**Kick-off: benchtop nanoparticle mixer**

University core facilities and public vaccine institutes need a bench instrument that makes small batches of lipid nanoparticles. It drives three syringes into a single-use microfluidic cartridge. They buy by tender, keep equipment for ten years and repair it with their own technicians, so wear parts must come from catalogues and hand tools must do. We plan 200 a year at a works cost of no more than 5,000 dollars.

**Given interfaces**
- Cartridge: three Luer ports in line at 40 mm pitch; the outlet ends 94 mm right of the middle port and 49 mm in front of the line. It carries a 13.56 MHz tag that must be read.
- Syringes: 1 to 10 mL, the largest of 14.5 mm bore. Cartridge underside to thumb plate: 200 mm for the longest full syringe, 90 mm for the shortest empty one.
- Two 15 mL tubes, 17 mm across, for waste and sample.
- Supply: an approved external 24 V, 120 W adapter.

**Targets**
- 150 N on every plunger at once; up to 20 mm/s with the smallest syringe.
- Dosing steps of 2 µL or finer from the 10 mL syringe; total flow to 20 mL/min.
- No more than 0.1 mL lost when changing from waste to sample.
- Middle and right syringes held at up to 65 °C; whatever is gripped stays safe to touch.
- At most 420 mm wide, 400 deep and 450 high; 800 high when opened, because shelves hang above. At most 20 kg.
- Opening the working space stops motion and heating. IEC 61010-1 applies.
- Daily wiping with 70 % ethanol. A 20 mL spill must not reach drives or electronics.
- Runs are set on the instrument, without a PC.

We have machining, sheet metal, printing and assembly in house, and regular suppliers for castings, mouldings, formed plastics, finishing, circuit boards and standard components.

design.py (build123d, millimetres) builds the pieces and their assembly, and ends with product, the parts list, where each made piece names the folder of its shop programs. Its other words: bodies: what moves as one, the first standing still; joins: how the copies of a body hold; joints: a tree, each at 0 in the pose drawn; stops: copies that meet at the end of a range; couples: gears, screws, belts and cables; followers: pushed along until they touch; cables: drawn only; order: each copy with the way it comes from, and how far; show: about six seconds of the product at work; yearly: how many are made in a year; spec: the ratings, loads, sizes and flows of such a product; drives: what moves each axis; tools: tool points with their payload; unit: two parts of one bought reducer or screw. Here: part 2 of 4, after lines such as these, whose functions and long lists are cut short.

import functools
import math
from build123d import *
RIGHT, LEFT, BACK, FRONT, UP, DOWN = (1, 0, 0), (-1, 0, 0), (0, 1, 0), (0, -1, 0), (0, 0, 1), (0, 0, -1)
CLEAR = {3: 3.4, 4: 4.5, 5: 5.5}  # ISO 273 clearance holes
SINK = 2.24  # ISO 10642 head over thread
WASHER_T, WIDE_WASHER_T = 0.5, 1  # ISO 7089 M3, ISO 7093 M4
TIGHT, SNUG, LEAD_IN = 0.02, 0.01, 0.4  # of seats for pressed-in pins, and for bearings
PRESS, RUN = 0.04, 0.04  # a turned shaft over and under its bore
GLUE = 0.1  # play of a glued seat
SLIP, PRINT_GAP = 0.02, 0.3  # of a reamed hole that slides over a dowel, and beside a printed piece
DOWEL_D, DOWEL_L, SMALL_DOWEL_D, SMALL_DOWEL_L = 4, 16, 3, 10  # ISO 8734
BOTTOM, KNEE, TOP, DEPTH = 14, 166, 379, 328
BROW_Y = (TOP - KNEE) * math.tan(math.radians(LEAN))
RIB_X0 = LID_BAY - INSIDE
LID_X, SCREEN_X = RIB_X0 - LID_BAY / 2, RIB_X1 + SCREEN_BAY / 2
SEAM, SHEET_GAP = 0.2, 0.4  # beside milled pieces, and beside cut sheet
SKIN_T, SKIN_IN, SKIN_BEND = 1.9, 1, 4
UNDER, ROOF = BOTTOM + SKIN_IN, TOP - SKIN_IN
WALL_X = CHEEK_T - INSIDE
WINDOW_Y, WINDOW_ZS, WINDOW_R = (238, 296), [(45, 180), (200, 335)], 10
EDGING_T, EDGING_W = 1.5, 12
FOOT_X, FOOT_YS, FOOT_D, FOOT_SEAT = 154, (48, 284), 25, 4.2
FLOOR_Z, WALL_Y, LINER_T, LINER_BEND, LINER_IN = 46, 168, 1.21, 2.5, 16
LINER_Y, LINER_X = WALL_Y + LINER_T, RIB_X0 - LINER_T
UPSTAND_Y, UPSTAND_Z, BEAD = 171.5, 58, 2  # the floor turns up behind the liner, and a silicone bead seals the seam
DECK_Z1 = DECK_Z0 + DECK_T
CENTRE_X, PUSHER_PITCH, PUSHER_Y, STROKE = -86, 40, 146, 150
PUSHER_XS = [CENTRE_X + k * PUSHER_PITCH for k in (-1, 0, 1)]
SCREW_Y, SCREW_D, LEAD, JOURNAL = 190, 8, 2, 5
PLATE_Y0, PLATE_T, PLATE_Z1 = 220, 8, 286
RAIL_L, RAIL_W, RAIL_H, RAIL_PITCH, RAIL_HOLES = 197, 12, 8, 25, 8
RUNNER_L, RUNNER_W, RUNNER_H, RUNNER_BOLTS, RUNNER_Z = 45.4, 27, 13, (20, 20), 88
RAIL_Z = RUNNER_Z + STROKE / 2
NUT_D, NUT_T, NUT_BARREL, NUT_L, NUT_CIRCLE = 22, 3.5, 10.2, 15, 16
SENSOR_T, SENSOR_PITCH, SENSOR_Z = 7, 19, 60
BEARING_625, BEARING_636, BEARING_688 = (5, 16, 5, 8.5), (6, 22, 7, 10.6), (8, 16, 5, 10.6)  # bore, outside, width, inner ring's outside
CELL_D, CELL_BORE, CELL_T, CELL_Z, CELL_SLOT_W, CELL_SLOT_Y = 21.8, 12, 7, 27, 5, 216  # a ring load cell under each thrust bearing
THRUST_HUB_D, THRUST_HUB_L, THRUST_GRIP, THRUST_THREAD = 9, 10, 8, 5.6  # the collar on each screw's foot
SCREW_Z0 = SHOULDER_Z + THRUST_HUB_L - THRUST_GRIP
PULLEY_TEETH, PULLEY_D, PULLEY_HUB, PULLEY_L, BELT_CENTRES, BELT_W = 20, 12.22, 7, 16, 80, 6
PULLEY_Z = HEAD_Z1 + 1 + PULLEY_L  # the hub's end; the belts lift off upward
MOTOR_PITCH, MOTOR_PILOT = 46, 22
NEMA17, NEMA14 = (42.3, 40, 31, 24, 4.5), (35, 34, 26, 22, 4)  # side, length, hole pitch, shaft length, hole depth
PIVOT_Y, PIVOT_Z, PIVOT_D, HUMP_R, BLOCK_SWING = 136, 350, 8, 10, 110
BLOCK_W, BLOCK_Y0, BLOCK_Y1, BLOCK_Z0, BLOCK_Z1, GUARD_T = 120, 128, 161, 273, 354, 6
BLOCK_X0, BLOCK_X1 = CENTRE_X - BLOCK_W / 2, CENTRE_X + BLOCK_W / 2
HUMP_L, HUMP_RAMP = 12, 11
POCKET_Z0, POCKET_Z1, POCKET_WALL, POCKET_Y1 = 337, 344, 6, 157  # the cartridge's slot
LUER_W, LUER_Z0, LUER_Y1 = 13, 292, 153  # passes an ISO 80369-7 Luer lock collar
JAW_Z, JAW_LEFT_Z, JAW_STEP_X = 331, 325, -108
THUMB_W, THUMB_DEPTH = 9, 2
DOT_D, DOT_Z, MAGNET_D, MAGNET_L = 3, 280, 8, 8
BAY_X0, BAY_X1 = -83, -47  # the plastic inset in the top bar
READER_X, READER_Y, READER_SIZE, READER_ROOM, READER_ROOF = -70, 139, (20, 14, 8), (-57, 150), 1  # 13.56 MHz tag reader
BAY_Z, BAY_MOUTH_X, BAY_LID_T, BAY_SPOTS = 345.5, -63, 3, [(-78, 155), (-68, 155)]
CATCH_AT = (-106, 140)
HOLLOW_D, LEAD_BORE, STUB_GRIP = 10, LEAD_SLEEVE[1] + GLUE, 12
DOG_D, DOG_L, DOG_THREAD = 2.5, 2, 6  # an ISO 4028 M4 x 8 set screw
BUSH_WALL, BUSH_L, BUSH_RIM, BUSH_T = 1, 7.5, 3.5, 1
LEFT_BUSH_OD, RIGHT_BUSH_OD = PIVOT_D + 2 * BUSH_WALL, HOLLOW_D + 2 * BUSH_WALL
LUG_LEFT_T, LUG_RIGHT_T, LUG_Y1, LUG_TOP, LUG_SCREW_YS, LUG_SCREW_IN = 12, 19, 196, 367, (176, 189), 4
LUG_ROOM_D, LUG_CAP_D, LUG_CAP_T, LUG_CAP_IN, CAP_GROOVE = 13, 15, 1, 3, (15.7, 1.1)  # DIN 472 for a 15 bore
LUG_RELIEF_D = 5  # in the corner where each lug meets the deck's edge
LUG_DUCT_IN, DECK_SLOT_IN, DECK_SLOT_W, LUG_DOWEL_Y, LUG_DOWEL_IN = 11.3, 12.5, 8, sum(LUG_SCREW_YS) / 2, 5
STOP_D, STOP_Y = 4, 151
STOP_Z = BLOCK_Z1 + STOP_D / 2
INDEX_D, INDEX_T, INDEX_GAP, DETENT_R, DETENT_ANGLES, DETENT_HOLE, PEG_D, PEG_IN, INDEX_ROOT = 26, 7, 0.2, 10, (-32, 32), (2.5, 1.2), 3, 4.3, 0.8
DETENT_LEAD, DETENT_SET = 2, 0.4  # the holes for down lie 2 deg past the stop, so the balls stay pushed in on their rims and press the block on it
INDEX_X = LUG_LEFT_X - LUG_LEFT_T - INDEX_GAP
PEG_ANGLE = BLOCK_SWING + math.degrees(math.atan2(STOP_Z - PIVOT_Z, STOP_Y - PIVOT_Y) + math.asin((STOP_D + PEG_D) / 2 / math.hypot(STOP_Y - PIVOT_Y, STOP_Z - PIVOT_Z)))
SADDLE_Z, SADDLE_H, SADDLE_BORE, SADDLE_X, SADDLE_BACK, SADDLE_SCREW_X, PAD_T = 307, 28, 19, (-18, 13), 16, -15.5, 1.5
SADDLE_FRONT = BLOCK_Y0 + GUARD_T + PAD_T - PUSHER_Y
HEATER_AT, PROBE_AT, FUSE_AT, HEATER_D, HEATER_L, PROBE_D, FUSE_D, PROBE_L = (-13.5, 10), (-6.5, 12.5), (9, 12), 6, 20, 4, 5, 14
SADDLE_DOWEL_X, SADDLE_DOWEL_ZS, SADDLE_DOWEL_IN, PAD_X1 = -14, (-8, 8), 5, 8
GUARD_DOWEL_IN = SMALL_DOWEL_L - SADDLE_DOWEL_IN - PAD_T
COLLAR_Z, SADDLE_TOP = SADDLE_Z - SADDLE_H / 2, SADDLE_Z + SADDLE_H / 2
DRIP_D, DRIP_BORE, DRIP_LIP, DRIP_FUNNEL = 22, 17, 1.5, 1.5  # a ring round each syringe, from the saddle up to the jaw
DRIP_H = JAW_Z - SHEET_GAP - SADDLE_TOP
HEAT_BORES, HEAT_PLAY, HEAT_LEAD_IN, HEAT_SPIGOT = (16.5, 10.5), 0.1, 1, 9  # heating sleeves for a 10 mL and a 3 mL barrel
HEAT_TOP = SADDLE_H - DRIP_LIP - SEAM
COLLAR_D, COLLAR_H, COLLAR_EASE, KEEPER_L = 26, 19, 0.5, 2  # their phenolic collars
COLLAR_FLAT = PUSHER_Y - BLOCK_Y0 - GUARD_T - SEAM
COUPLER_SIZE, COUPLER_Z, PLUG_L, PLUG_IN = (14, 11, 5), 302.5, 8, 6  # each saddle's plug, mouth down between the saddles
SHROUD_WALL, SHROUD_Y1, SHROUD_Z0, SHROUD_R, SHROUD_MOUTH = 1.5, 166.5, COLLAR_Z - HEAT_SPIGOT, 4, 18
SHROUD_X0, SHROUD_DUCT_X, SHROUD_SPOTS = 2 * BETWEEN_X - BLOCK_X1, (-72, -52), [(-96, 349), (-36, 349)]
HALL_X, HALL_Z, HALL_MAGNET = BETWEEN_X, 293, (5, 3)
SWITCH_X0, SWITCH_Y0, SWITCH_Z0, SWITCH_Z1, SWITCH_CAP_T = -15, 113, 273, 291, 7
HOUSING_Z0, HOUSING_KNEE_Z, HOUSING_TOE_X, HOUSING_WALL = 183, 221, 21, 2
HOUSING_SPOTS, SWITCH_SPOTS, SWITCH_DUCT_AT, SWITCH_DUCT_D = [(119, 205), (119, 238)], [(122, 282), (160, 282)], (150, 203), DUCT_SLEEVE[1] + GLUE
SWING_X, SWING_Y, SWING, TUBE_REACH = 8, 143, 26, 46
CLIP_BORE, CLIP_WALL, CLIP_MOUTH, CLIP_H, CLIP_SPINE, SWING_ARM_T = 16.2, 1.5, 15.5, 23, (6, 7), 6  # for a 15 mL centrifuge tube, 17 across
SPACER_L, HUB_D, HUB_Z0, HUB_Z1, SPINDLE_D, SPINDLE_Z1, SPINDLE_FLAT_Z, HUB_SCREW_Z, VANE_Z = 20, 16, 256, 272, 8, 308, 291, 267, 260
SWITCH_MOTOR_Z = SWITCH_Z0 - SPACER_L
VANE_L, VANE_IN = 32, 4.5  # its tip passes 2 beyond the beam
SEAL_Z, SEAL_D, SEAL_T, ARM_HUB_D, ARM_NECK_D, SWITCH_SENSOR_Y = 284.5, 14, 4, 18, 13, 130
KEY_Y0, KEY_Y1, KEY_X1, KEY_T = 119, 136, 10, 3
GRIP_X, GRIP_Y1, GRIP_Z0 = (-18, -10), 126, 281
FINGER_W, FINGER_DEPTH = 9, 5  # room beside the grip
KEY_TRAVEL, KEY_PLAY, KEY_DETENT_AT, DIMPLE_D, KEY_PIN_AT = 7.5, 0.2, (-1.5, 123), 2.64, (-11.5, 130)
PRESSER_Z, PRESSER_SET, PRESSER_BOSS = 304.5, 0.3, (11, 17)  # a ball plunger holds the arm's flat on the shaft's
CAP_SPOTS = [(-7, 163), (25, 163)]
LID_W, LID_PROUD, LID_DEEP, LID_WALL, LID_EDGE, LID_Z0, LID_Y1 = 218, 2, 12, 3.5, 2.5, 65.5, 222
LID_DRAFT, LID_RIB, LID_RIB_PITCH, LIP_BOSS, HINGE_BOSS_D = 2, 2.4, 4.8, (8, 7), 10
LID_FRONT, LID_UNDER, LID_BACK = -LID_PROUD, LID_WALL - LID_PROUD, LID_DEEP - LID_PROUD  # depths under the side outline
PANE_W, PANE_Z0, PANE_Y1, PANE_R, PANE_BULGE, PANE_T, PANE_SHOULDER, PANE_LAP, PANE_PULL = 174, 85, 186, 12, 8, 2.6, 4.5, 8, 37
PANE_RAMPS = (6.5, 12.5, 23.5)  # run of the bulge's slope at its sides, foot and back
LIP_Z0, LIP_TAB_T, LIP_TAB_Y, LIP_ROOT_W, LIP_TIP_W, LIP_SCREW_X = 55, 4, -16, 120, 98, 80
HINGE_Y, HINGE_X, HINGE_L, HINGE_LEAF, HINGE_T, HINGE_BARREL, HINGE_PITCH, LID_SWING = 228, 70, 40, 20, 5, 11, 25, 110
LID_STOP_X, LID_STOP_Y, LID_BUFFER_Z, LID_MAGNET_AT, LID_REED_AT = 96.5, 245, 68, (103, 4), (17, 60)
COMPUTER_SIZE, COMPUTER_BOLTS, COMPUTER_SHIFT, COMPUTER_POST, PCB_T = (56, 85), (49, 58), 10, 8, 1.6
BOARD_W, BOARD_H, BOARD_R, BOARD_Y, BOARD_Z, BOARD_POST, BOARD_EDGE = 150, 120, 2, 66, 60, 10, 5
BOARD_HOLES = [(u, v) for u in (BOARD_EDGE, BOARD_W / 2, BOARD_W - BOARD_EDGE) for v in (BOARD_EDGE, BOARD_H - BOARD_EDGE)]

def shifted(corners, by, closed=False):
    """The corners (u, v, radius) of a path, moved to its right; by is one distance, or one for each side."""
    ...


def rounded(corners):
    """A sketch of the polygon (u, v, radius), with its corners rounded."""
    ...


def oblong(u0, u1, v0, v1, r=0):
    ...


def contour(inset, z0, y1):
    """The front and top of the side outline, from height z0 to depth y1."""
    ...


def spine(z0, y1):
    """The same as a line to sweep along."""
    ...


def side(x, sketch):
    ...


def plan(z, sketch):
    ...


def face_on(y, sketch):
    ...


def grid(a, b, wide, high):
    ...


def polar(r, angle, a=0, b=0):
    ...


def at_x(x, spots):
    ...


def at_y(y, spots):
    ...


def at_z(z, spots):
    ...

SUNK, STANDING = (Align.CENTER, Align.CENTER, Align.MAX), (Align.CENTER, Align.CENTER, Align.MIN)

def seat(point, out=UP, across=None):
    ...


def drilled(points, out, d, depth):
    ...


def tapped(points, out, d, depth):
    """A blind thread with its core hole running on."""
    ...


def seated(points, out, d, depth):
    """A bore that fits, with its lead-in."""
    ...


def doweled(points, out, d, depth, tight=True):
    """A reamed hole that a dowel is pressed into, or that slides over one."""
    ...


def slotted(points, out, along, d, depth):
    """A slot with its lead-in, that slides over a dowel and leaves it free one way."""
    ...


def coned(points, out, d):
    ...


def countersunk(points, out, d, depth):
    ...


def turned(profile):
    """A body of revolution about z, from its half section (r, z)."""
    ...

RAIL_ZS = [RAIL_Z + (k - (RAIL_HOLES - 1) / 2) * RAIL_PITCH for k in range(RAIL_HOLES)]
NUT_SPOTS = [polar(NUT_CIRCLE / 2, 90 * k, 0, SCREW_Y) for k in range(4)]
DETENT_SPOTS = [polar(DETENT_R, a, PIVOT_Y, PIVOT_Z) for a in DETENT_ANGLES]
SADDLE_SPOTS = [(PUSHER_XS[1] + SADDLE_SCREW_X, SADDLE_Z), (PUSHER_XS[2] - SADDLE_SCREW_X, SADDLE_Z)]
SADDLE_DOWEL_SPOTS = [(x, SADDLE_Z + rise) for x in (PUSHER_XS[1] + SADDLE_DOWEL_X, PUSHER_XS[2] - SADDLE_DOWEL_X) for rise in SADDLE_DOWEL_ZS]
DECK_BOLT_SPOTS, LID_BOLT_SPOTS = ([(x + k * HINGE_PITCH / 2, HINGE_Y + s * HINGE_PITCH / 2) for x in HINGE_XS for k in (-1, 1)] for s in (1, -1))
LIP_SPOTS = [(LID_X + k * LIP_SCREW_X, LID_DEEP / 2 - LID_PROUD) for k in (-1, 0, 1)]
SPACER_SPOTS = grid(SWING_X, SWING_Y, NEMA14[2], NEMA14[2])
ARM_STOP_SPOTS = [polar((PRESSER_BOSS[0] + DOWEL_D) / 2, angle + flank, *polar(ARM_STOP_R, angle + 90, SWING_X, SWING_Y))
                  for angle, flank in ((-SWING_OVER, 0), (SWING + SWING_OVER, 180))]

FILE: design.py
# Rotating block

def make_block():
    top = PIVOT_Z + HUMP_R
    hump = [(0, top, 0), (HUMP_L, top, 3), (HUMP_L + HUMP_RAMP, BLOCK_Z1, 6)]
    front = [(BLOCK_X0, BLOCK_Z0, 3), *[(BLOCK_X0 + u, z, r) for u, z, r in hump], *[(BLOCK_X1 - u, z, r) for u, z, r in hump[::-1]], (BLOCK_X1, BLOCK_Z0, 3)]
    jaw = [(BLOCK_X0 - 1, BLOCK_Z0, 0), (BLOCK_X0 - 1, JAW_LEFT_Z, 0), (JAW_STEP_X - 12, JAW_LEFT_Z, 2), (JAW_STEP_X, JAW_Z, 6), (BLOCK_X1 + 1, JAW_Z, 0), (BLOCK_X1 + 1, BLOCK_Z0, 0)]
    with BuildSketch() as waste:  # what the humps lose to their round
        add(oblong(PIVOT_Y - 2 * HUMP_R, BLOCK_Y1 + 1, POCKET_Z1, top + 1))
        add(oblong(BLOCK_Y0, BLOCK_Y1 + 1, POCKET_Z1, BLOCK_Z1), mode=Mode.SUBTRACT)
        with Locations((PIVOT_Y, PIVOT_Z)):
            Circle(HUMP_R, mode=Mode.SUBTRACT)
        fillet(waste.vertices().filter_by(lambda v: abs(v.Y - BLOCK_Z1) < 0.01 and PIVOT_Y < v.X < STOP_Y), 3.5)
    with BuildPart() as block:
        extrude(face_on(BLOCK_Y0, rounded(front)), BLOCK_Y1 - BLOCK_Y0, dir=BACK)
        for x0 in (BLOCK_X0, BLOCK_X1 - HUMP_L):
            extrude(face_on(BLOCK_Y0, oblong(x0, x0 + HUMP_L, POCKET_Z1, top)), BLOCK_Y0 - PIVOT_Y + HUMP_R, dir=FRONT)
        extrude(side(CENTRE_X, waste.sketch), BLOCK_W, both=True, mode=Mode.SUBTRACT)
        extrude(face_on(BLOCK_Y0 + GUARD_T, rounded(jaw)), BLOCK_Y1 - BLOCK_Y0, dir=BACK, mode=Mode.SUBTRACT)
        with BuildSketch(Plane.XZ.offset(-BLOCK_Y0)):  # the cartridge lies between the slot's ends; its outlet arm leaves at the front, and passes before the right lug to the tubes
            with Locations((CENTRE_X, (POCKET_Z0 + POCKET_Z1) / 2)):
                SlotOverall(BLOCK_W - 2 * POCKET_WALL, POCKET_Z1 - POCKET_Z0)
        extrude(amount=BLOCK_Y0 - POCKET_Y1, mode=Mode.SUBTRACT)
        for x in PUSHER_XS:
            luer = [(x - LUER_W / 2, LUER_Z0, LUER_W / 2), (x - LUER_W / 2, POCKET_Z0 + 1, 0), (x + LUER_W / 2, POCKET_Z0 + 1, 0), (x + LUER_W / 2, LUER_Z0, LUER_W / 2)]
            extrude(face_on(BLOCK_Y0, rounded(luer)), LUER_Y1 - BLOCK_Y0, dir=BACK, mode=Mode.SUBTRACT)
        for floor, outline in ((POCKET_Z1, oblong(BAY_X0, READER_ROOM[0], 0, READER_ROOM[1], 2.5)),  # open to the front, so that no ring of metal lies round the reader's coil
                               (BAY_Z, oblong(READER_X, BAY_X1, 0, READER_ROOM[1])), (BAY_Z, oblong(BAY_MOUTH_X, BAY_X1, 0, WALL_Y)),  # the leads' way
                               (BLOCK_Z1 - BAY_LID_T, oblong(BAY_X0, BAY_X1, 0, WALL_Y))):
            extrude(plan(floor, outline), top - floor, dir=UP, mode=Mode.SUBTRACT)
        drilled(at_z(BLOCK_Z1, BAY_SPOTS), UP, 3, BLOCK_Z1 - POCKET_Z1)
        seated([(BLOCK_X0, PIVOT_Y, PIVOT_Z)], LEFT, PIVOT_D, STUB_GRIP + 1)
        seated([(BLOCK_X1, PIVOT_Y, PIVOT_Z)], RIGHT, HOLLOW_D, STUB_GRIP + 1)
        drilled([(BLOCK_X1, PIVOT_Y, PIVOT_Z)], RIGHT, LEAD_BORE, BLOCK_X1 - BAY_X1)
        drilled([(BLOCK_X0 + STUB_GRIP / 2, PIVOT_Y, top)], UP, 4, HUMP_R)  # set screw
        drilled([(*CATCH_AT, BLOCK_Z1)], UP, 4, BLOCK_Z1 - POCKET_Z1)
        countersunk(at_y(BLOCK_Y0, SADDLE_SPOTS), FRONT, 3, GUARD_T)
        slotted(at_y(BLOCK_Y0 + GUARD_T, SADDLE_DOWEL_SPOTS[::2]), BACK, UP, SMALL_DOWEL_D, GUARD_DOWEL_IN + 1)
        doweled(at_y(BLOCK_Y0 + GUARD_T, SADDLE_DOWEL_SPOTS[1::2]), BACK, SMALL_DOWEL_D, GUARD_DOWEL_IN + 1, tight=False)
        drilled([(x, BLOCK_Y0, DOT_Z) for x in PUSHER_XS[1:]], FRONT, DOT_D + GLUE, GUARD_T)  # magnets for the heating sleeves
        tapped(at_y(BLOCK_Y1, SHROUD_SPOTS), BACK, 3, 7.5)
    return block.part


def make_reader_cover():
    """The inset in the block's top bar: it keeps the tag reader 3 clear of the metal, and roofs the leads."""
    x0, x1, y1, ledge = BAY_X0 + PRINT_GAP, BAY_X1 - PRINT_GAP, READER_ROOM[1] - PRINT_GAP, BLOCK_Z1 - BAY_LID_T
    wide, deep, roof = READER_SIZE[0] + PRINT_GAP, READER_SIZE[1] + PRINT_GAP, BLOCK_Z1 - READER_ROOF
    with BuildPart() as cover:
        for floor, outline in ((POCKET_Z1 + PRINT_GAP, rounded([(x0, BLOCK_Y0, 0), (x0, y1, 2.5), (READER_ROOM[0] - PRINT_GAP, y1, 2.5), (READER_ROOM[0] - PRINT_GAP, BLOCK_Y0, 0)])),
                               (BAY_Z + PRINT_GAP, oblong(READER_X, x1, BLOCK_Y0, y1)), (ledge, oblong(x0, x1, BLOCK_Y0, BLOCK_Y1 - PRINT_GAP))):
            extrude(plan(floor, outline), BLOCK_Z1 - floor, dir=UP)
        extrude(plan(POCKET_Z1, oblong(BAY_X0, BAY_X0 + THUMB_W, 0, BLOCK_Y0 + THUMB_DEPTH)), BLOCK_Z1 - POCKET_Z1, dir=UP, mode=Mode.SUBTRACT)
        with BuildSketch(Plane.XY.offset(roof)):  # rooms of the reader and of the leads
            with Locations((READER_X, READER_Y)):
                Rectangle(wide, deep)
            add(oblong(READER_X + wide / 2, BAY_X1, READER_Y - deep / 2, WALL_Y))
            add(oblong(BAY_MOUTH_X, BAY_X1, y1, WALL_Y))
        extrude(amount=POCKET_Z1 - roof, mode=Mode.SUBTRACT)
        countersunk(at_z(BLOCK_Z1, BAY_SPOTS), UP, 3, BAY_LID_T)
    return cover.part


def lug(thickness, screw_x):
    """A support of the block, from x = 0 to its thickness. The deck's edge squares it and places it in depth; a dowel in a slot places it sideways."""
    nose, low, high = PIVOT_Y - HUMP_R, PIVOT_Z - HUMP_R, PIVOT_Z + HUMP_R
    edge = [(nose, low, HUMP_R), (nose, high, HUMP_R), (STOP_Y, high, 10), (WALL_Y - 4, LUG_TOP, 5), (LUG_Y1, LUG_TOP, 2), (LUG_Y1, DECK_Z1, 0), (WALL_Y, DECK_Z1, 0), (WALL_Y, low, 0)]
    with BuildPart() as body:
        extrude(side(0, rounded(edge)), thickness, dir=RIGHT)
        drilled([(0, WALL_Y, DECK_Z1)], LEFT, LUG_RELIEF_D, thickness)  # corner relief
        drilled([(screw_x, y, LUG_TOP) for y in LUG_SCREW_YS], UP, CLEAR[4], LUG_TOP - DECK_Z1)
        doweled([(screw_x, LUG_DOWEL_Y, LUG_TOP)], UP, SMALL_DOWEL_D, LUG_TOP - DECK_Z1)
    return body.part


def make_left_lug():
    with BuildPart() as left:
        add(lug(LUG_LEFT_T, LUG_LEFT_T / 2))
        seated([(LUG_LEFT_T, PIVOT_Y, PIVOT_Z)], RIGHT, LEFT_BUSH_OD, LUG_LEFT_T)
        seated([(LUG_LEFT_T, STOP_Y, STOP_Z)], RIGHT, STOP_D - TIGHT, LUG_LEFT_T)
        drilled(at_x(0, DETENT_SPOTS), LEFT, 5, LUG_LEFT_T)
    return left.part


def make_right_lug():
    with BuildPart() as right:
        add(lug(LUG_RIGHT_T, LUG_SCREW_IN))
        seated([(0, PIVOT_Y, PIVOT_Z)], LEFT, RIGHT_BUSH_OD, LUG_RIGHT_T)
        seated([(0, STOP_Y, STOP_Z)], LEFT, STOP_D - TIGHT, 7)
        drilled([(LUG_RIGHT_T, PIVOT_Y, PIVOT_Z)], RIGHT, LUG_ROOM_D, LUG_RIGHT_T - BUSH_L + BUSH_T)  # the leads turn here
        drilled([(LUG_RIGHT_T, PIVOT_Y, PIVOT_Z)], RIGHT, LUG_CAP_D, LUG_CAP_IN)
        drilled([(LUG_RIGHT_T - LUG_CAP_IN + LUG_CAP_T, PIVOT_Y, PIVOT_Z)], LEFT, *CAP_GROOVE)
        drilled([(LUG_DUCT_IN, WALL_Y, PIVOT_Z)], BACK, LEAD_BORE, WALL_Y - PIVOT_Y)
    return right.part


def make_lug_cap():
    r = (LUG_CAP_D - SEAM) / 2
    with BuildPart() as cap:
        add(turned([(0, 0), (r - 0.3, 0), (r, 0.3), (r, LUG_CAP_T), (0, LUG_CAP_T)]))
    return cap.part


def make_hollow_shaft():
    """Pressed into the block below z = 0; it runs in the bush above."""
    press, run, bore = (HOLLOW_D + PRESS) / 2, (HOLLOW_D - RUN) / 2, LEAD_BORE / 2
    with BuildPart() as shaft:
        add(turned([(bore, -STUB_GRIP), (press - 0.3, -STUB_GRIP), (press, 0.3 - STUB_GRIP), (press, -0.5), (run, 0), (run, BUSH_L - 0.3), (run - 0.3, BUSH_L), (bore, BUSH_L)]))
    return shaft.part


INDEX_L = BLOCK_X0 + STUB_GRIP - INDEX_X
DETENT_HOLES = [(*polar(DETENT_R, a + turn), 0) for a in DETENT_ANGLES for turn in (-DETENT_LEAD, BLOCK_SWING)]
DOG_AT = (0, PIVOT_D / 2, INDEX_L - STUB_GRIP / 2)


def make_index_shaft():
    """The left stub shaft with its detent disc, whose face is hardened; z points to the right, x to the back."""
    run, rim = (PIVOT_D - RUN) / 2, INDEX_D / 2
    with BuildPart() as shaft:
        add(turned([(0, -INDEX_T), (rim - 0.5, -INDEX_T), (rim, 0.5 - INDEX_T), (rim, 0), (run, 0), (run, INDEX_L - 0.5), (run - 0.5, INDEX_L), (0, INDEX_L)]))
        fillet(shaft.edges().filter_by(GeomType.CIRCLE).filter_by_position(Axis.Z, 0, 0).sort_by(SortBy.RADIUS)[0], INDEX_ROOT)
        drilled(DETENT_HOLES, UP, *DETENT_HOLE)  # on these rims two balls hold 0.6 N m up and 0.35 down
        drilled([(*polar(rim, PEG_ANGLE), -PEG_IN)], (*polar(1, PEG_ANGLE), 0), PEG_D - TIGHT, 8)
        drilled([DOG_AT], BACK, DOG_D, DOG_L + 1)  # the set screw's dog carries the torque
    return shaft.part


def make_saddle():
    """Holds a syringe's heating sleeve; turned over, it serves the right position."""
    with BuildPart() as saddle:
        with BuildSketch():
            add(oblong(*SADDLE_X, SADDLE_FRONT, SADDLE_BACK, 1))
            Circle(SADDLE_BORE / 2, mode=Mode.SUBTRACT)
            add(oblong(-LUER_W / 2, LUER_W / 2, SADDLE_FRONT, 0), mode=Mode.SUBTRACT)
            with Locations(HEATER_AT):
                Circle(HEATER_D / 2, mode=Mode.SUBTRACT)
            for spot, d in ((PROBE_AT, PROBE_D), (FUSE_AT, FUSE_D)):
                with Locations(spot):
                    Circle((d + GLUE) / 2, mode=Mode.SUBTRACT)
        extrude(amount=SADDLE_H / 2, both=True)
        tapped([(SADDLE_SCREW_X, SADDLE_FRONT, 0)], FRONT, 3, 10)
        doweled([(SADDLE_DOWEL_X, SADDLE_FRONT, z) for z in SADDLE_DOWEL_ZS], FRONT, SMALL_DOWEL_D, SADDLE_DOWEL_IN + 1)
        drilled([(HEATER_AT[0], SADDLE_BACK, 0)], BACK, 3, SADDLE_BACK - HEATER_AT[1])  # set screw
    return saddle.part


def make_saddle_pad():
    """Keeps the saddle's heat from the guard, and closes the Luer slot in front of the hot sleeve."""
    with BuildPart() as pad:
        with BuildSketch():
            add(oblong(SADDLE_X[0], PAD_X1, -SADDLE_H / 2, SADDLE_H / 2, 1))
            SlotCenterPoint((SADDLE_X[0], 0), (SADDLE_SCREW_X, 0), CLEAR[3], mode=Mode.SUBTRACT)
            with Locations(*[(SADDLE_DOWEL_X, z) for z in SADDLE_DOWEL_ZS]):
                Circle((SMALL_DOWEL_D + SEAM) / 2, mode=Mode.SUBTRACT)
        extrude(amount=PAD_T)
    return pad.part


def make_drip_ring():
    """Sealed to the saddle's top with silicone: what leaks from a Luer joint runs down through the sleeve, and not to the leads."""
    r, out, lip = DRIP_BORE / 2, DRIP_D / 2, (SADDLE_BORE - GLUE) / 2
    with BuildPart() as ring:
        add(turned([(r, -DRIP_LIP), (lip, -DRIP_LIP), (lip, 0), (out, 0), (out, DRIP_H), (r, DRIP_H)]))
        coned([(0, 0, DRIP_H)], UP, DRIP_BORE + 2 * DRIP_FUNNEL)
    return ring.part


def make_heater_shroud():
    """With guard and jaw it shuts in the saddles, their leads and their plugs; only the sleeves' collars stand out of it. Its walls stay under 70 C, and the block under 50."""
    front, wall, under_jaw = BLOCK_Y0 + GUARD_T + PRINT_GAP, SHROUD_WALL, JAW_Z - PRINT_GAP
    edge = [(front, SHROUD_Z0, 0), (front, under_jaw, 0), (BLOCK_Y1, under_jaw, 0), (BLOCK_Y1, BLOCK_Z1, 0), (SHROUD_Y1, BLOCK_Z1, 1), (SHROUD_Y1, SHROUD_Z0, SHROUD_R)]
    room = [(0, SHROUD_Z0 + wall, 0), (0, under_jaw, 0), (SHROUD_Y1 - wall, under_jaw, 0), (SHROUD_Y1 - wall, SHROUD_Z0 + wall, SHROUD_R - wall)]
    with BuildPart() as shroud:
        extrude(side(SHROUD_X0, rounded(edge)), BLOCK_X1 - SHROUD_X0, dir=RIGHT)
        extrude(side(SHROUD_X0 + wall, rounded(room)), BLOCK_X1 - SHROUD_X0 - 2 * wall, dir=RIGHT, mode=Mode.SUBTRACT)
        extrude(plan(under_jaw, oblong(*SHROUD_DUCT_X, 0, SHROUD_Y1 - wall)), BLOCK_Z1 - wall - under_jaw, dir=UP, mode=Mode.SUBTRACT)  # the leads rise here to the pivot
        with BuildSketch(Plane.XY.offset(SHROUD_Z0)):  # the collars pass here, and the floor drains
            with Locations(*[(x, PUSHER_Y) for x in PUSHER_XS[1:]]):
                Circle(COLLAR_D / 2 + 2 * PRINT_GAP)
                Rectangle(SHROUD_MOUTH, COLLAR_D, align=(Align.CENTER, Align.MAX))
        extrude(amount=wall, mode=Mode.SUBTRACT)
        with Locations(seat((HALL_X, SHROUD_Y1, HALL_Z), BACK)):
            Cylinder(HALL_MAGNET[0] / 2 + wall, HALL_MAGNET[1] + wall, align=SUNK)
        drilled([(HALL_X, SHROUD_Y1, HALL_Z)], BACK, HALL_MAGNET[0] + 2 * GLUE, HALL_MAGNET[1])
        countersunk(at_y(SHROUD_Y1, SHROUD_SPOTS), BACK, 3, SHROUD_Y1 - BLOCK_Y1)
    return shroud.part


def heating_sleeve(bore):
    """Slides up into a saddle as far as its collar. It passes about 0.12 W/K to the liquid."""
    r, out = bore / 2, (SADDLE_BORE - HEAT_PLAY) / 2
    with BuildPart() as tube:
        add(turned([(r, -HEAT_SPIGOT), (out, -HEAT_SPIGOT), (out, HEAT_TOP), (r, HEAT_TOP)]))
        chamfer(tube.edges().filter_by(GeomType.CIRCLE), LEAD_IN)
    return tube.part


def make_large_heating_sleeve():
    return heating_sleeve(HEAT_BORES[0])


def make_small_heating_sleeve():
    return heating_sleeve(HEAT_BORES[1])


def sleeve_collar(bore):
    """The sleeve's cool grip: the metal ends inside the shroud, and where it is held the collar stays under 60 C. Its flat brings its magnet to the block's."""
    r, socket, rim = (bore + COLLAR_EASE) / 2, SADDLE_BORE / 2, COLLAR_D / 2
    with BuildPart() as collar:
        add(turned([(r, -COLLAR_H), (rim - 0.5, -COLLAR_H), (rim, 0.5 - COLLAR_H), (rim, -0.5), (rim - 0.5, 0), (socket, 0), (socket, -HEAT_SPIGOT), (r, -HEAT_SPIGOT)]))
        coned([(0, 0, -COLLAR_H)], DOWN, 2 * (r + HEAT_LEAD_IN))
        extrude(oblong(-rim, rim, -COLLAR_D, -COLLAR_FLAT), COLLAR_H, dir=DOWN, mode=Mode.SUBTRACT)
        drilled([(0, -COLLAR_FLAT, DOT_Z - COLLAR_Z)], FRONT, DOT_D + GLUE, KEEPER_L)
    return collar.part


def make_large_sleeve_collar():
    return sleeve_collar(HEAT_BORES[0])


def make_small_sleeve_collar():
    return sleeve_collar(HEAT_BORES[1])


# Sample switch

def switch_plan(inset=0):
    return rounded([(SWITCH_X0 + inset, SWITCH_Y0 + inset, 3), (SWITCH_X0 + inset, WALL_Y, 0), (LINER_X, WALL_Y, 2), (LINER_X, SWITCH_Y0 + inset, 0)])


def make_switch_base():
    axis = [(SWING_X, SWING_Y)]
    with BuildPart() as base:
        extrude(plan(SWITCH_Z0, switch_plan()), SWITCH_Z1 - SWITCH_Z0, dir=UP)
        notch = [(GRIP_X[0], 0, 0), (GRIP_X[0], GRIP_Y1 + KEY_PLAY, 0), (GRIP_X[1], GRIP_Y1 + KEY_PLAY, 2.5), (GRIP_X[1], SWITCH_Y0 + FINGER_DEPTH, 0),
                 (GRIP_X[1] + FINGER_W, SWITCH_Y0 + FINGER_DEPTH, 3), (GRIP_X[1] + FINGER_W, 0, 0)]  # for the key's grip, and a fingertip behind it
        extrude(plan(SWITCH_Z1, rounded(notch)), SWITCH_Z1 - GRIP_Z0 + 0.5, dir=DOWN, mode=Mode.SUBTRACT)
        seated(at_z(SWITCH_Z0, axis), DOWN, BEARING_688[1] - SNUG, 2 * BEARING_688[2])  # two 688 bearings
        drilled(at_z(SWITCH_Z1, axis), UP, 12.5, SWITCH_Z1 - SWITCH_Z0)
        seated(at_z(SEAL_Z + SEAL_T, axis), UP, SEAL_D, SEAL_T)
        drilled(at_z(SWITCH_Z1, axis), UP, ARM_HUB_D + 1, SWITCH_Z1 - SEAL_Z - SEAL_T)
        drilled(at_z(SWITCH_Z1, SPACER_SPOTS), UP, CLEAR[3], SWITCH_Z1 - SWITCH_Z0)  # NEMA 14 pattern
        drilled(at_z(SWITCH_Z1, SPACER_SPOTS), UP, 6, SWITCH_Z1 - SEAL_Z)
        drilled(at_z(SWITCH_Z1, [KEY_DETENT_AT]), UP, 4, 10)
        drilled(at_z(SWITCH_Z0, [KEY_DETENT_AT]), DOWN, CLEAR[4], SWITCH_Z1 - SWITCH_Z0 - 10)
        seated(at_z(SWITCH_Z0, [KEY_PIN_AT]), DOWN, PEG_D - TIGHT, SWITCH_Z1 - SWITCH_Z0)
        tapped(at_z(SWITCH_Z1, CAP_SPOTS), UP, 3, 6.5)
        tapped(at_x(LINER_X, SWITCH_SPOTS), RIGHT, 4, 10.5)
    return base.part

def make_switch_cap():
    with BuildPart() as cap:
        extrude(plan(SWITCH_Z1, switch_plan(1)), SWITCH_CAP_T, dir=UP)
        key_way = [(GRIP_X[0], 0, 0), (GRIP_X[0], KEY_Y1, 0), (KEY_X1, KEY_Y1, 2), (KEY_X1, KEY_Y0, 2), (GRIP_X[1], KEY_Y0, 2), (GRIP_X[1], 0, 0)]
        extrude(plan(SWITCH_Z1, rounded(shifted(key_way, -KEY_PLAY, closed=True))), KEY_T + KEY_PLAY, dir=UP, mode=Mode.SUBTRACT)
        doweled(at_z(SWITCH_Z1 + SWITCH_CAP_T, ARM_STOP_SPOTS), UP, DOWEL_D, SWITCH_CAP_T)  # the arm's stops
        drilled([(SWING_X, SWING_Y, SWITCH_Z1)], DOWN, ARM_HUB_D + 1, SWITCH_CAP_T)
        countersunk(at_z(SWITCH_Z1 + SWITCH_CAP_T, CAP_SPOTS), UP, 3, SWITCH_CAP_T)
    return cap.part


def make_arm_key():
    """The blue slide whose edge lies in the neck of the tube arm; pulled out, it frees the arm."""
    x0, x1 = GRIP_X
    edge = [(x0, SWITCH_Y0, 1), (x0, GRIP_Y1, 1), (SWITCH_X0 + 4, KEY_Y1, 3), (KEY_X1, KEY_Y1, 2), (KEY_X1, KEY_Y0, 2), (x1, KEY_Y0, 1.6), (x1, SWITCH_Y0, 1)]
    with BuildPart() as key:
        extrude(plan(SWITCH_Z1, rounded(edge)), KEY_T, dir=UP)
        extrude(plan(SWITCH_Z1, rounded([(x0, SWITCH_Y0, 1), (x0, GRIP_Y1 - 0.5, 1), (x1, GRIP_Y1 - 0.5, 2.5), (x1, SWITCH_Y0, 1)])), SWITCH_Z1 - GRIP_Z0, dir=DOWN)
        coned([(KEY_DETENT_AT[0] + out, KEY_DETENT_AT[1], SWITCH_Z1) for out in (0, KEY_TRAVEL)], DOWN, DIMPLE_D)
        with BuildSketch(Plane.XY.offset(SWITCH_Z1)):  # a pin in this slot ends the travel
            with Locations((KEY_PIN_AT[0] + KEY_TRAVEL / 2 - 0.2, KEY_PIN_AT[1])):
                SlotCenterToCenter(KEY_TRAVEL, PEG_D + 0.4)
        extrude(amount=KEY_T, mode=Mode.SUBTRACT)
    return key.part


def make_switch_housing():
    """A shell that the liner closes behind and at the right."""
    edge = [(LINER_X, HOUSING_Z0, 0), (HOUSING_TOE_X, HOUSING_Z0, 5), (SWITCH_X0, HOUSING_KNEE_Z, 5), (SWITCH_X0, SWITCH_Z0, 0)]
    corner = [(LINER_X, SWITCH_Z0, 0)]
    with BuildPart() as housing:
        extrude(face_on(SWITCH_Y0, rounded(edge + corner)), WALL_Y - SWITCH_Y0, dir=BACK)
        fillet(housing.faces().sort_by(Axis.Y)[0].edges().filter_by(lambda e: e.center().X < LINER_X - 1 and e.center().Z < SWITCH_Z0 - 1), 2.5)
        extrude(face_on(SWITCH_Y0 + HOUSING_WALL, rounded(shifted(edge, HOUSING_WALL) + corner)), WALL_Y - SWITCH_Y0, dir=BACK, mode=Mode.SUBTRACT)
        for y, z in HOUSING_SPOTS:  # bosses for brass inserts
            extrude(side(LINER_X, rounded([(SWITCH_Y0 + 1, z - 4.5, 0), (SWITCH_Y0 + 1, z + 4.5, 0), (y + 4.5, z + 4.5, 4.5), (y + 4.5, z - 4.5, 4.5)])), 9, dir=LEFT)
        drilled(at_x(LINER_X, HOUSING_SPOTS), RIGHT, 4, 7)
        extrude(plan(HOUSING_Z0, rounded([(LINER_X - 2, WALL_Y, 0), (LINER_X, WALL_Y, 0), (LINER_X, WALL_Y - 2, 0)])), HOUSING_WALL, dir=UP, mode=Mode.SUBTRACT)  # clears the liner's bend
    return housing.part


def make_switch_shaft():
    hub, r = HUB_D / 2, SPINDLE_D / 2
    with BuildPart() as shaft:
        add(turned([(0, HUB_Z0), (hub - 0.5, HUB_Z0), (hub, HUB_Z0 + 0.5), (hub, HUB_Z1), (r + 1, HUB_Z1), (r + 1, SWITCH_Z0), (r, SWITCH_Z0), (r, SPINDLE_Z1 - 0.5), (r - 0.5, SPINDLE_Z1), (0, SPINDLE_Z1)]))
        drilled([(0, 0, HUB_Z0)], DOWN, JOURNAL, SWITCH_MOTOR_Z + NEMA14[3] + 1.5 - HUB_Z0)
        drilled([(0, -hub, HUB_SCREW_Z)], FRONT, 3, hub)
        drilled([(hub, 0, VANE_Z)], RIGHT, PEG_D - TIGHT, VANE_IN)
        extrude(plan(SPINDLE_FLAT_Z, oblong(-r, r, -SPINDLE_D, 1 - r)), SPINDLE_Z1 - SPINDLE_FLAT_Z, dir=UP, mode=Mode.SUBTRACT)  # keys the arm
    return shaft.part


def make_tube_arm():
    """Two spring clips, waste on the left and sample on the right, on a hub with a D bore. All four jaws are free from their spines on; a tube snaps in with about 10 N."""
    z0, arm_z, r = SEAL_Z + SEAL_T + 0.5, SWITCH_Z1 + SWITCH_CAP_T + 1, (CLIP_BORE + CLIP_WALL) / 2
    angles, neck0, neck1, (boss_d, boss_y) = (-90 - SWING, -90), SWITCH_Z1 - 0.5, SWITCH_Z1 + KEY_T + 0.7, PRESSER_BOSS
    hub, neck, top, (spine_l, spine_w) = ARM_HUB_D / 2, ARM_NECK_D / 2, PRESSER_Z + boss_d / 2, CLIP_SPINE
    gape = math.degrees(math.asin((CLIP_MOUTH + CLIP_WALL) / 2 / r))
    with BuildSketch() as clip:
        Circle(r + CLIP_WALL / 2)
        add(oblong(-r - spine_l, 0, -spine_w / 2, spine_w / 2, 1))
        Circle(CLIP_BORE / 2, mode=Mode.SUBTRACT)
        Polygon((0, 0), polar(6 * r, -gape), polar(6 * r, gape), align=None, mode=Mode.SUBTRACT)
        with Locations(polar(r, -gape), polar(r, gape)):  # round tips lead the tube in
            Circle(CLIP_WALL / 2)
    with BuildPart() as arm:
        add(turned([(0, z0), (hub, z0), (hub, neck0), (neck, neck0), (neck, neck1), (hub, neck1), (hub, top), (0, top)]))
        extrude(face_on(0, oblong(-boss_d / 2, boss_d / 2, top - boss_d, top, 3)), boss_y, dir=BACK)
        web_r = TUBE_REACH - r - 2
        web = [(*polar(7, 180 - SWING / 2), 0), (*polar(7, -SWING / 2), 0), (*polar(web_r, angles[1] + 5), 0), (*polar(web_r, angles[0] - 5), 0)]
        extrude(plan(arm_z, rounded(web)), SWING_ARM_T, dir=UP)
        for a in angles:
            extrude(plan(arm_z, Location(polar(TUBE_REACH, a), a) * clip.sketch), CLIP_H, dir=UP)
        drilled([(0, 0, z0)], DOWN, SPINDLE_D + 0.5, SPINDLE_Z1 - z0)
        extrude(plan(SPINDLE_FLAT_Z + 1, oblong(-3.5, 3.5, -SPINDLE_D / 2 - 1, 1 - SPINDLE_D / 2)), SPINDLE_Z1 - SPINDLE_FLAT_Z, dir=UP)
        drilled([(0, boss_y, PRESSER_Z)], BACK, CLEAR[5], boss_y)
        drilled([(0, boss_y, PRESSER_Z)], BACK, 6, 9)  # for a brass insert
    return arm.part


# Lid

def drafted(half, front, back, grows=1, x=0, edge=0):
    """A section of the lid between two depths. It is twice half wide at the back, and grows toward there."""
    narrow = half - grows * (back - front) * math.tan(math.radians(LID_DRAFT))
    return rounded([(x - narrow, front, edge), (x - half, back, 0), (x + half, back, 0), (x + narrow, front, edge)])


LID_SECTION = drafted(LID_W / 2, LID_FRONT, LID_BACK, edge=LID_EDGE)


def pane_shape(depths, wide, lows, highs, radii):
    """A body that follows the lid; each size is a pair, for its inner and its outer face."""
    start_z, end_y = KNEE - 30, BROW_Y + 30
    with BuildPart() as body:
        sweep(plan(start_z, rounded([(-wide[0], depths[0], 0), (-wide[1], depths[1], 0), (wide[1], depths[1], 0), (wide[0], depths[0], 0)])), spine(start_z, end_y))
        loft([face_on(y, rounded([(-w, start_z, 0), (w, start_z, 0), (w, z, r), (-w, z, r)])) for y, w, z, r in zip(depths, wide, lows, radii)], ruled=True)
        loft([plan(TOP - d, rounded([(-w, end_y, 0), (w, end_y, 0), (w, y, r), (-w, y, r)])) for d, w, y, r in zip(depths, wide, highs, radii)], ruled=True)
    return body.part


def make_lid_frame():
    path, thinned = spine(LID_Z0, LID_Y1), LID_WALL - 0.3
    rib_x, boss_z = PANE_W / 2 + PANE_LAP + 0.5 + LID_RIB / 2, DECK_Z1 + HINGE_T + WIDE_WASHER_T
    rail = [(LID_UNDER - 1, LID_Z0, 0), (LID_UNDER - 1, LID_Z0 + LID_WALL, 0), (LID_BACK, LID_Z0 + thinned, 0), (LID_BACK, LID_Z0, 0)]
    skirt = [(LID_Y1, TOP - LID_UNDER + 1, 0), (LID_Y1, TOP - LID_BACK, 0), (LID_Y1 - thinned, TOP - LID_BACK, 0), (LID_Y1 - LID_WALL, TOP - LID_UNDER + 1, 0)]
    lip_bolts, hinge_bolts = [(x - LID_X, y, LID_Z0) for x, y in LIP_SPOTS], [(x - LID_X, y, boss_z) for x, y in LID_BOLT_SPOTS]
    with BuildPart() as frame:
        sweep(plan(LID_Z0, LID_SECTION), path)
        fillet(frame.faces().sort_by(Axis.Y)[-1].edges().filter_by(lambda e: e.center().Z > TOP - LID_DEEP / 2), LID_EDGE - 0.5)
        sweep(plan(LID_Z0, drafted(LID_W / 2 - LID_WALL + 0.1, LID_UNDER, LID_BACK + 3)), path, mode=Mode.SUBTRACT)
        for x in (rib_x, -rib_x, rib_x + LID_RIB_PITCH, -rib_x - LID_RIB_PITCH):  # ribs; the inner pair locates the window
            sweep(plan(LID_Z0, drafted(LID_RIB / 2 - 0.3, LID_UNDER - 1, LID_BACK, grows=-1, x=x)), path)
        for end in (rail, skirt):
            extrude(side(0, rounded(end)), LID_W / 2 - LID_EDGE, both=True)
        add(pane_shape((LID_UNDER + 0.5, LID_FRONT - 0.5), (PANE_W / 2, PANE_W / 2 + 0.2), (PANE_Z0, PANE_Z0 - 0.2), (PANE_Y1, PANE_Y1 + 0.2), (PANE_R, PANE_R + 0.2)), mode=Mode.SUBTRACT)
        for x, y, z in lip_bolts:  # bosses for brass inserts
            r, high = LIP_BOSS[0] / 2, LIP_BOSS[1]
            extrude(face_on(LID_UNDER - 1, oblong(x - r, x + r, z + 1, z + high, 1)), y + r - LID_UNDER + 1, dir=BACK, taper=1)
        with Locations(*hinge_bolts):
            Cone(HINGE_BOSS_D / 2 - 0.2, HINGE_BOSS_D / 2, TOP - LID_UNDER + 1 - boss_z, align=STANDING)
            Cone(2.4, 2.2, TOP - LID_UNDER - boss_z, align=STANDING, mode=Mode.SUBTRACT)
        drilled(lip_bolts, DOWN, 4, LIP_BOSS[1] + 1)
        drilled(hinge_bolts, DOWN, 5, 8)
    return frame.part


def bulge(inside):
    """The window's outer form (inside = 0) or the tool's (inside = its thickness), with the flange running on."""
    foot, crown = LID_UNDER + inside, LID_FRONT - PANE_BULGE + inside
    flank, chin, nape = [inside * math.tan(math.atan2(foot - crown, run) / 2) + 0.5 for run in PANE_RAMPS]
    wide = (PANE_W / 2 - flank, PANE_W / 2 - flank - PANE_RAMPS[0])
    lows, highs = (PANE_Z0 + chin, PANE_Z0 + chin + PANE_RAMPS[1]), (PANE_Y1 - nape, PANE_Y1 - nape - PANE_RAMPS[2])
    with BuildPart() as form:
        add(pane_shape((foot, crown), wide, lows, highs, (PANE_R - flank, PANE_R - flank - 2)))
        crest = form.faces().filter_by(lambda f: abs(f.bounding_box().max.X - wide[1]) < 0.01)
        fillet(Shell(crest).edges().filter_by(lambda e: abs(e.length - 2 * wide[1]) > 0.01), PANE_SHOULDER - inside)
        bed = contour(foot, PANE_Z0 - 40, PANE_Y1 + 40)
        extrude(side(0, rounded(bed + [(bed[-1][0], bed[0][1], 0)])), PANE_W / 2 + 30, both=True)
    return form.part


PULL = Plane((0, 0, PANE_Z0), x_dir=RIGHT, z_dir=(0, -math.cos(math.radians(PANE_PULL)), math.sin(math.radians(PANE_PULL))))  # the window's own frame
PANE_TRIM = [PULL.to_local_coords(Vector(0, *p)).Y for p in ((LID_UNDER, PANE_Z0 - PANE_LAP + 1.5), (PANE_Y1 + PANE_LAP, TOP - LID_UNDER))]


def make_window():
    with BuildPart() as window:
        add(PULL.to_local_coords(bulge(0)))
        add(PULL.to_local_coords(bulge(PANE_T)), mode=Mode.SUBTRACT)
        extrude(oblong(-PANE_W / 2 - PANE_LAP, PANE_W / 2 + PANE_LAP, *PANE_TRIM), DEPTH, both=True, mode=Mode.INTERSECT)
    return window.part


def make_finger_lip():
    root, tip = LIP_ROOT_W / 2, LIP_TIP_W / 2
    face, back = LID_FRONT, LID_BACK
    with BuildPart() as lip:
        extrude(plan(LIP_Z0, drafted(LID_W / 2, face, back, grows=0, edge=LID_EDGE)), LID_Z0 - LIP_Z0, dir=UP)
        tab = [(-root - 8, back, 0), (root + 8, back, 0), (root + 8, face, 0), (root, face, 8), (tip, LIP_TAB_Y, 6), (-tip, LIP_TAB_Y, 6), (-root, face, 8), (-root - 8, face, 0)]
        extrude(plan(LIP_Z0, rounded(tab)), LIP_TAB_T, dir=UP)
        drilled([(x - LID_X, y, LIP_Z0) for x, y in LIP_SPOTS], DOWN, CLEAR[3], LID_Z0 - LIP_Z0)
        drilled(at_z(LID_Z0, [LID_MAGNET_AT]), UP, MAGNET_D + GLUE, MAGNET_L)  # the lid switch's magnet
    return lip.part


def make_control_board():
    with BuildPart() as board:
        extrude(oblong(0, BOARD_W, 0, BOARD_H, BOARD_R), PCB_T, dir=UP)
        drilled(at_z(0, BOARD_HOLES), DOWN, 3.2, PCB_T)
    return board.part


# Bought parts

HEADS = {"ISO4762": {2.5: (4.5, 2.5, 2), 3: (5.5, 3, 2.5), 4: (7, 4, 3), 5: (8.5, 5, 4)}, "ISO7380": {3: (5.7, 1.65, 2), 4: (7.6, 2.2, 2.5)},
         "ISO10642": {3: (SINK * 3, 0, 2), 4: (SINK * 4, 0, 2.5)}, "ISO4026": {3: (3, 0, 1.5), 4: (4, 0, 2)}}  # diameter, height, hexagon socket
CAP, BUTTON, FLUSH, GRUB = HEADS


@functools.cache
def screw(kind, d, length):
    wide, high, key = HEADS[kind][d]
    head = {CAP: [(d / 2, 0, 0), (wide / 2, 0, 0), (wide / 2, high, d / 10), (0, high, 0)], FLUSH: [(d / 2, (d - wide) / 2, 0), (wide / 2, 0, 0), (0, 0, 0)],
            BUTTON: [(d / 2, 0, 0), (wide / 2, 0, 0), (wide / 2, 0.35 * high, high / 3), (0.7 * key, high, high / 3), (0, high, 0)], GRUB: [(d / 2, 0, 0), (0, 0, 0)]}[kind]
    with BuildPart() as bolt:
        revolve(Plane.XZ * rounded([(0, -length, 0), (0.38 * d, -length, 0), (d / 2, 0.12 * d - length, 0), *head]), Axis.Z)
        with BuildSketch(Plane.XY.offset(high)):
            RegularPolygon(key / 2, 6, major_radius=False)
        extrude(amount=-0.4 * d, mode=Mode.SUBTRACT)
    return bolt.part


def sleeve(bore, outside, z0, z1):
    return turned([(bore / 2, z0), (outside / 2, z0), (outside / 2, z1), (bore / 2, z1)])


def pin(d, length, edge):
    return turned([(0, 0), (d / 2 - edge, 0), (d / 2, edge), (d / 2, length - edge), (d / 2 - edge, length), (0, length)])


def nut(d, flats, high):
    with BuildPart() as body:
        with BuildSketch():
            RegularPolygon(flats / 2, 6, major_radius=False)
            Circle(d / 2, mode=Mode.SUBTRACT)
        extrude(amount=high)
    return body.part


def brick(wide, deep, high, holes=()):
    with BuildPart() as body:
        with BuildSketch():
            RectangleRounded(wide, deep, min(wide, deep) / 5)
        extrude(amount=high)
        if holes:
            drilled(at_z(high, holes), UP, 3.2, high)
    return body.part


def inner_ring(bearing):
    return sleeve(bearing[0], bearing[3], 0, bearing[2])


def outer_ring(bearing):
    return sleeve(bearing[3] + SEAM, bearing[1], 0, bearing[2])


def circlip(bore, outside, thick, gap):
    with BuildPart() as clip:
        add(sleeve(bore, outside, 0, thick))
        Box(outside, gap, thick, align=(Align.MIN, Align.CENTER, Align.MIN), mode=Mode.SUBTRACT)
    return clip.part


def make_dog_screw():
    with BuildPart() as grub:
        add(screw(GRUB, 4, DOG_THREAD))
        with Locations((0, 0, -DOG_THREAD)):
            Cylinder(DOG_D / 2 - 0.05, DOG_L, align=SUNK)
    return grub.part


def make_lock_nut():
    with BuildPart() as locking:
        add(nut(4, 7, 3.2))
        add(turned([(2, 3.2), (3.3, 3.2), (3.3, 4.4), (2.8, 5), (2, 5)]))
    return locking.part


def make_edge_strip():
    """Lines a window of the rib. It is flush in the drive bay, so that the whole drive slides out at the back for repair."""
    wide, high = WINDOW_Y[1] - WINDOW_Y[0], WINDOW_ZS[0][1] - WINDOW_ZS[0][0]
    with BuildPart() as strip:
        with BuildSketch():
            RectangleRounded(wide, high, WINDOW_R)
            offset(amount=-EDGING_T, mode=Mode.SUBTRACT)
        extrude(amount=EDGING_W / 2, both=True)
    return strip.part


def make_board_post():
    with BuildPart() as post:
        add(nut(3, 5.5, BOARD_POST))
        add(turned([(0, -6), (1.5, -6), (1.5, BOARD_POST - 6), (0, BOARD_POST - 6)]))
    return post.part


def make_foot():
    with BuildPart() as foot:
        r = FOOT_D / 2
        revolve(Plane.XZ * rounded([(2.65, 0, 0), (r, 0, 0), (r - 1.5, -UNDER, 1.5), (5.5, -UNDER, 0), (5.5, -FOOT_SEAT, 0), (2.65, -FOOT_SEAT, 0)]), Axis.Z)
    return foot.part


def make_rail():
    """Lies along y on z = 0, tapped from below."""
    with BuildPart() as rail:
        Box(RAIL_W, RAIL_L, RAIL_H, align=STANDING)
        with Locations(*[(s * RAIL_W / 2, 0, RAIL_H - 2.5) for s in (-1, 1)]):
            Cylinder(1, RAIL_L, rotation=(90, 0, 0), mode=Mode.SUBTRACT)
        drilled([(0, z - RAIL_Z, 0) for z in RAIL_ZS], DOWN, 4, RAIL_H)
    return rail.part


def make_runner():
    with BuildPart() as runner:
        extrude(plan(3, oblong(-RUNNER_W / 2, RUNNER_W / 2, -RUNNER_L / 2, RUNNER_L / 2)), RUNNER_H - 3, dir=UP)
        Box(RAIL_W + 0.1, RUNNER_L, RAIL_H + 0.05, align=STANDING, mode=Mode.SUBTRACT)
        with Locations(*[(s * (RAIL_W / 2 + 0.05), 0, RAIL_H - 2.5) for s in (-1, 1)]):  # the rows of balls
            Cylinder(1, RUNNER_L, rotation=(90, 0, 0))
        drilled(at_z(RUNNER_H, grid(0, 0, *RUNNER_BOLTS)), UP, 3, 3.5)
    return runner.part


def make_lead_screw():  # its trapezoidal thread is drawn plain
    r, j, thread_z, neck_z = SCREW_D / 2, JOURNAL / 2, SCREW_Z0 + THRUST_GRIP + 1, PLATE_Z1 - 1  # the thread's cut ends touch nothing; the upper bearing floats
    with BuildPart() as spindle:
        add(turned([(0, SCREW_Z0), (j - 0.5, SCREW_Z0), (j, SCREW_Z0 + 0.5), (j, thread_z), (r, thread_z), (r, neck_z), (j, neck_z), (j, PULLEY_Z - 0.3), (j - 0.3, PULLEY_Z), (0, PULLEY_Z)]))
        extrude(plan(PULLEY_Z, oblong(j - 0.5, r, -r, r)), PULLEY_HUB, dir=DOWN, mode=Mode.SUBTRACT)
    return spindle.part


def make_lead_nut():
    with BuildPart() as flanged:
        add(turned([(SCREW_D / 2 + 0.05, NUT_T - NUT_L), (NUT_BARREL / 2, NUT_T - NUT_L), (NUT_BARREL / 2, 0), (NUT_D / 2, 0), (NUT_D / 2, NUT_T), (SCREW_D / 2 + 0.05, NUT_T)]))
        drilled([(x, y - SCREW_Y, NUT_T) for x, y in NUT_SPOTS], UP, CLEAR[3], NUT_T)
    return flanged.part


def make_pulley():
    with BuildPart() as pulley:
        add(turned([(JOURNAL / 2, 0), (8, 0), (8, PULLEY_HUB + 1), (PULLEY_D / 2, PULLEY_HUB + 1), (PULLEY_D / 2, PULLEY_L - 1), (8, PULLEY_L - 1), (8, PULLEY_L), (JOURNAL / 2, PULLEY_L)]))
        with BuildSketch(Plane.XY.offset(PULLEY_HUB + 1)):
            with PolarLocations(PULLEY_D / 2, PULLEY_TEETH, 180 / PULLEY_TEETH):
                Rectangle(1.5, 1.3)
        extrude(amount=PULLEY_L - PULLEY_HUB - 2, mode=Mode.SUBTRACT)
        drilled([(8, 0, PULLEY_HUB / 2)], RIGHT, 3, 8)
    return pulley.part


def make_belt():
    """Round the pulleys at x = 0 and x = BELT_CENTRES."""
    r = PULLEY_TEETH / math.pi
    with BuildPart() as belt:
        with BuildSketch():
            SlotCenterPoint((BELT_CENTRES / 2, 0), (0, 0), 2 * r + 0.75)
            SlotCenterPoint((BELT_CENTRES / 2, 0), (0, 0), PULLEY_D, mode=Mode.SUBTRACT)
            with Locations((BELT_CENTRES / 2, 0)), GridLocations(2, PULLEY_D, BELT_CENTRES // 2, 2):
                Rectangle(1.1, 1.2)
            for x, start in ((0, 90), (BELT_CENTRES, -90)):
                with Locations((x, 0)), PolarLocations(PULLEY_D / 2, PULLEY_TEETH // 2, start + 180 / PULLEY_TEETH, 180):
                    Rectangle(1.2, 1.1)
        extrude(amount=BELT_W / 2, both=True)
    return belt.part


def motor_case(size):
    """The flange is on z = 0 and the shaft points up; the leads leave toward +y."""
    wide, long, pitch, _, depth = size
    with BuildPart() as case:
        for z0, z1, corner in ((0, 8, 3.5), (8, long - 9, 5.5), (long - 9, long, 3.5)):  # end caps and the stack between them
            with BuildSketch(Plane.XY.offset(-z0)) as layer:
                Rectangle(wide, wide)
                chamfer(layer.vertices(), corner)
            extrude(amount=z0 - z1)
        Cylinder(MOTOR_PILOT / 2, 2, align=STANDING)
        drilled(at_z(0, grid(0, 0, pitch, pitch)), UP, 3, depth)
        drilled([(0, 0, 2)], UP, JOURNAL + 0.1, long)
        drilled([(0, 0, -10)], UP, wide / 2 + 0.5, long - 20)
    return case.part


def motor_rotor(size):
    wide, long, _, shaft, _ = size
    r, core = JOURNAL / 2, wide / 4
    with BuildPart() as rotor:
        add(turned([(0, 2.1 - long), (r, 2.1 - long), (r, 10.1 - long), (core, 10.1 - long), (core, -10.1), (r, -10.1), (r, shaft - 0.3), (r - 0.3, shaft), (0, shaft)]))
        extrude(plan(shaft, oblong(r - 0.5, JOURNAL, -r, r)), 15, dir=DOWN, mode=Mode.SUBTRACT)
    return rotor.part


def make_slot_sensor():
    """Lies on z = 0; its fork opens toward +y."""
    with BuildPart() as sensor:
        with BuildSketch():
            RectangleRounded(SENSOR_PITCH + 6.4, 6, 2)
            add(oblong(-6.5, 6.5, -3, 15))
            add(oblong(-2.5, 2.5, 6, 15), mode=Mode.SUBTRACT)
        extrude(amount=SENSOR_T)
        drilled([(s * SENSOR_PITCH / 2, 0, 0) for s in (-1, 1)], DOWN, 3.2, SENSOR_T)
    return sensor.part


def make_load_cell():
    """Stands on its hub, and is loaded on its rim."""
    r, out = CELL_BORE / 2, CELL_D / 2
    return turned([(r, 0), (r + 2, 0), (r + 2, 0.5), (out, 0.5), (out, CELL_T), (out - 1.5, CELL_T), (out - 1.5, CELL_T - 0.5), (r, CELL_T - 0.5)])


def bush(bore):
    r, out = bore / 2, bore / 2 + BUSH_WALL
    return turned([(r, BUSH_T - BUSH_L), (out - 0.4, BUSH_T - BUSH_L), (out, BUSH_T - BUSH_L + 0.8), (out, 0), (r + BUSH_RIM, 0), (r + BUSH_RIM, BUSH_T), (r, BUSH_T)])


def plug_nose(play):
    """Its cut corner is the key."""
    u, v = COUPLER_SIZE[1] / 2 - 1 + play, COUPLER_SIZE[2] / 2 - 0.8 + play
    return rounded([(-u, -v, 0), (u, -v, 0), (u, v - 1, 0), (u - 1, v, 0), (-u, v, 0)])


def make_heater_socket():
    """Its mouth is on z = 0; the leads leave at the top."""
    with BuildPart() as socket:
        Box(*COUPLER_SIZE[1:], COUPLER_SIZE[0], align=STANDING)
        extrude(plug_nose(0.05), PLUG_IN, dir=UP, mode=Mode.SUBTRACT)
    return socket.part


def make_heater_plug():
    with BuildPart() as body:
        Box(COUPLER_SIZE[1] - 1, COUPLER_SIZE[2] - 0.6, PLUG_L, align=SUNK)
        extrude(plug_nose(0), PLUG_IN, dir=UP)
    return body.part


def make_floor_seal():
    """The bead in the corner between floor and liner. It runs on to the nose's bend; on the left it is a ridge there, so that the panel stays free."""
    x0, r = WALL_X + LINER_T, LINER_BEND - LINER_T
    with BuildPart() as bead:
        extrude(plan(FLOOR_Z, rounded([(x0, LINER_IN, 0), (x0, WALL_Y, r), (LINER_X, WALL_Y, r), (LINER_X, LINER_IN, 0)])), BEAD, dir=UP)
        loft([plan(FLOOR_Z + rise, oblong(x0 + foot, LINER_X - foot, 0, WALL_Y - foot, r)) for rise, foot in ((0, BEAD), (BEAD, 0.3))], ruled=True, mode=Mode.SUBTRACT)
        bend_y = SKIN_IN + SKIN_BEND
        for wall, inward in ((WALL_X, 1), (RIB_X0, -1)):
            section = [(wall, FLOOR_Z, 0), (wall, FLOOR_Z + BEAD, 0), (wall + inward * (LINER_T + 0.3), FLOOR_Z + BEAD, 0), (wall + inward * (LINER_T + BEAD), FLOOR_Z, 0)]
            extrude(face_on(bend_y, rounded(section)), LINER_IN - bend_y, dir=BACK)
    return bead.part


def make_lug_seal():
    """The silicone between the right lug and the deck's top and front edge, drawn where it fills the corner relief; the film on both faces has no thickness here."""
    with BuildPart() as seal:
        with Locations(seat((0, WALL_Y, DECK_Z1), LEFT)):
            Cylinder(LUG_RELIEF_D / 2, LUG_RIGHT_T, align=SUNK)
        extrude(side(0, oblong(WALL_Y, WALL_Y + LUG_RELIEF_D, DECK_Z1 - LUG_RELIEF_D, DECK_Z1)), LUG_RIGHT_T, dir=RIGHT, mode=Mode.SUBTRACT)  # the deck's edge
    return seal.part


def plunger_sleeve(size):
    d, long, ball, _ = size
    with BuildPart() as body:
        add(turned([(0, -long), (d / 2, -long), (d / 2, 0), (ball / 2 - 0.05, 0), (ball / 2 + 0.05, -0.2), (ball / 2 + 0.05, -0.6 * long), (0, -0.6 * long)]))
        with Locations((0, 0, -long)):
            Box(d, 0.8, 1.8, mode=Mode.SUBTRACT)
    return body.part


def plunger_ball(size):
    with BuildPart() as ball:
        with Locations((0, 0, size[3] - size[2] / 2)):
            Sphere(size[2] / 2)
    return ball.part


def make_shaft_seal():
    r, out = SPINDLE_D / 2, SEAL_D / 2
    return turned([(out, 0), (out, SEAL_T), (r + 0.8, SEAL_T), (r, 1.2), (r + 0.6, 0.4), (r + 1.6, SEAL_T - 1), (out - 1, SEAL_T - 1), (out - 1, 0)])
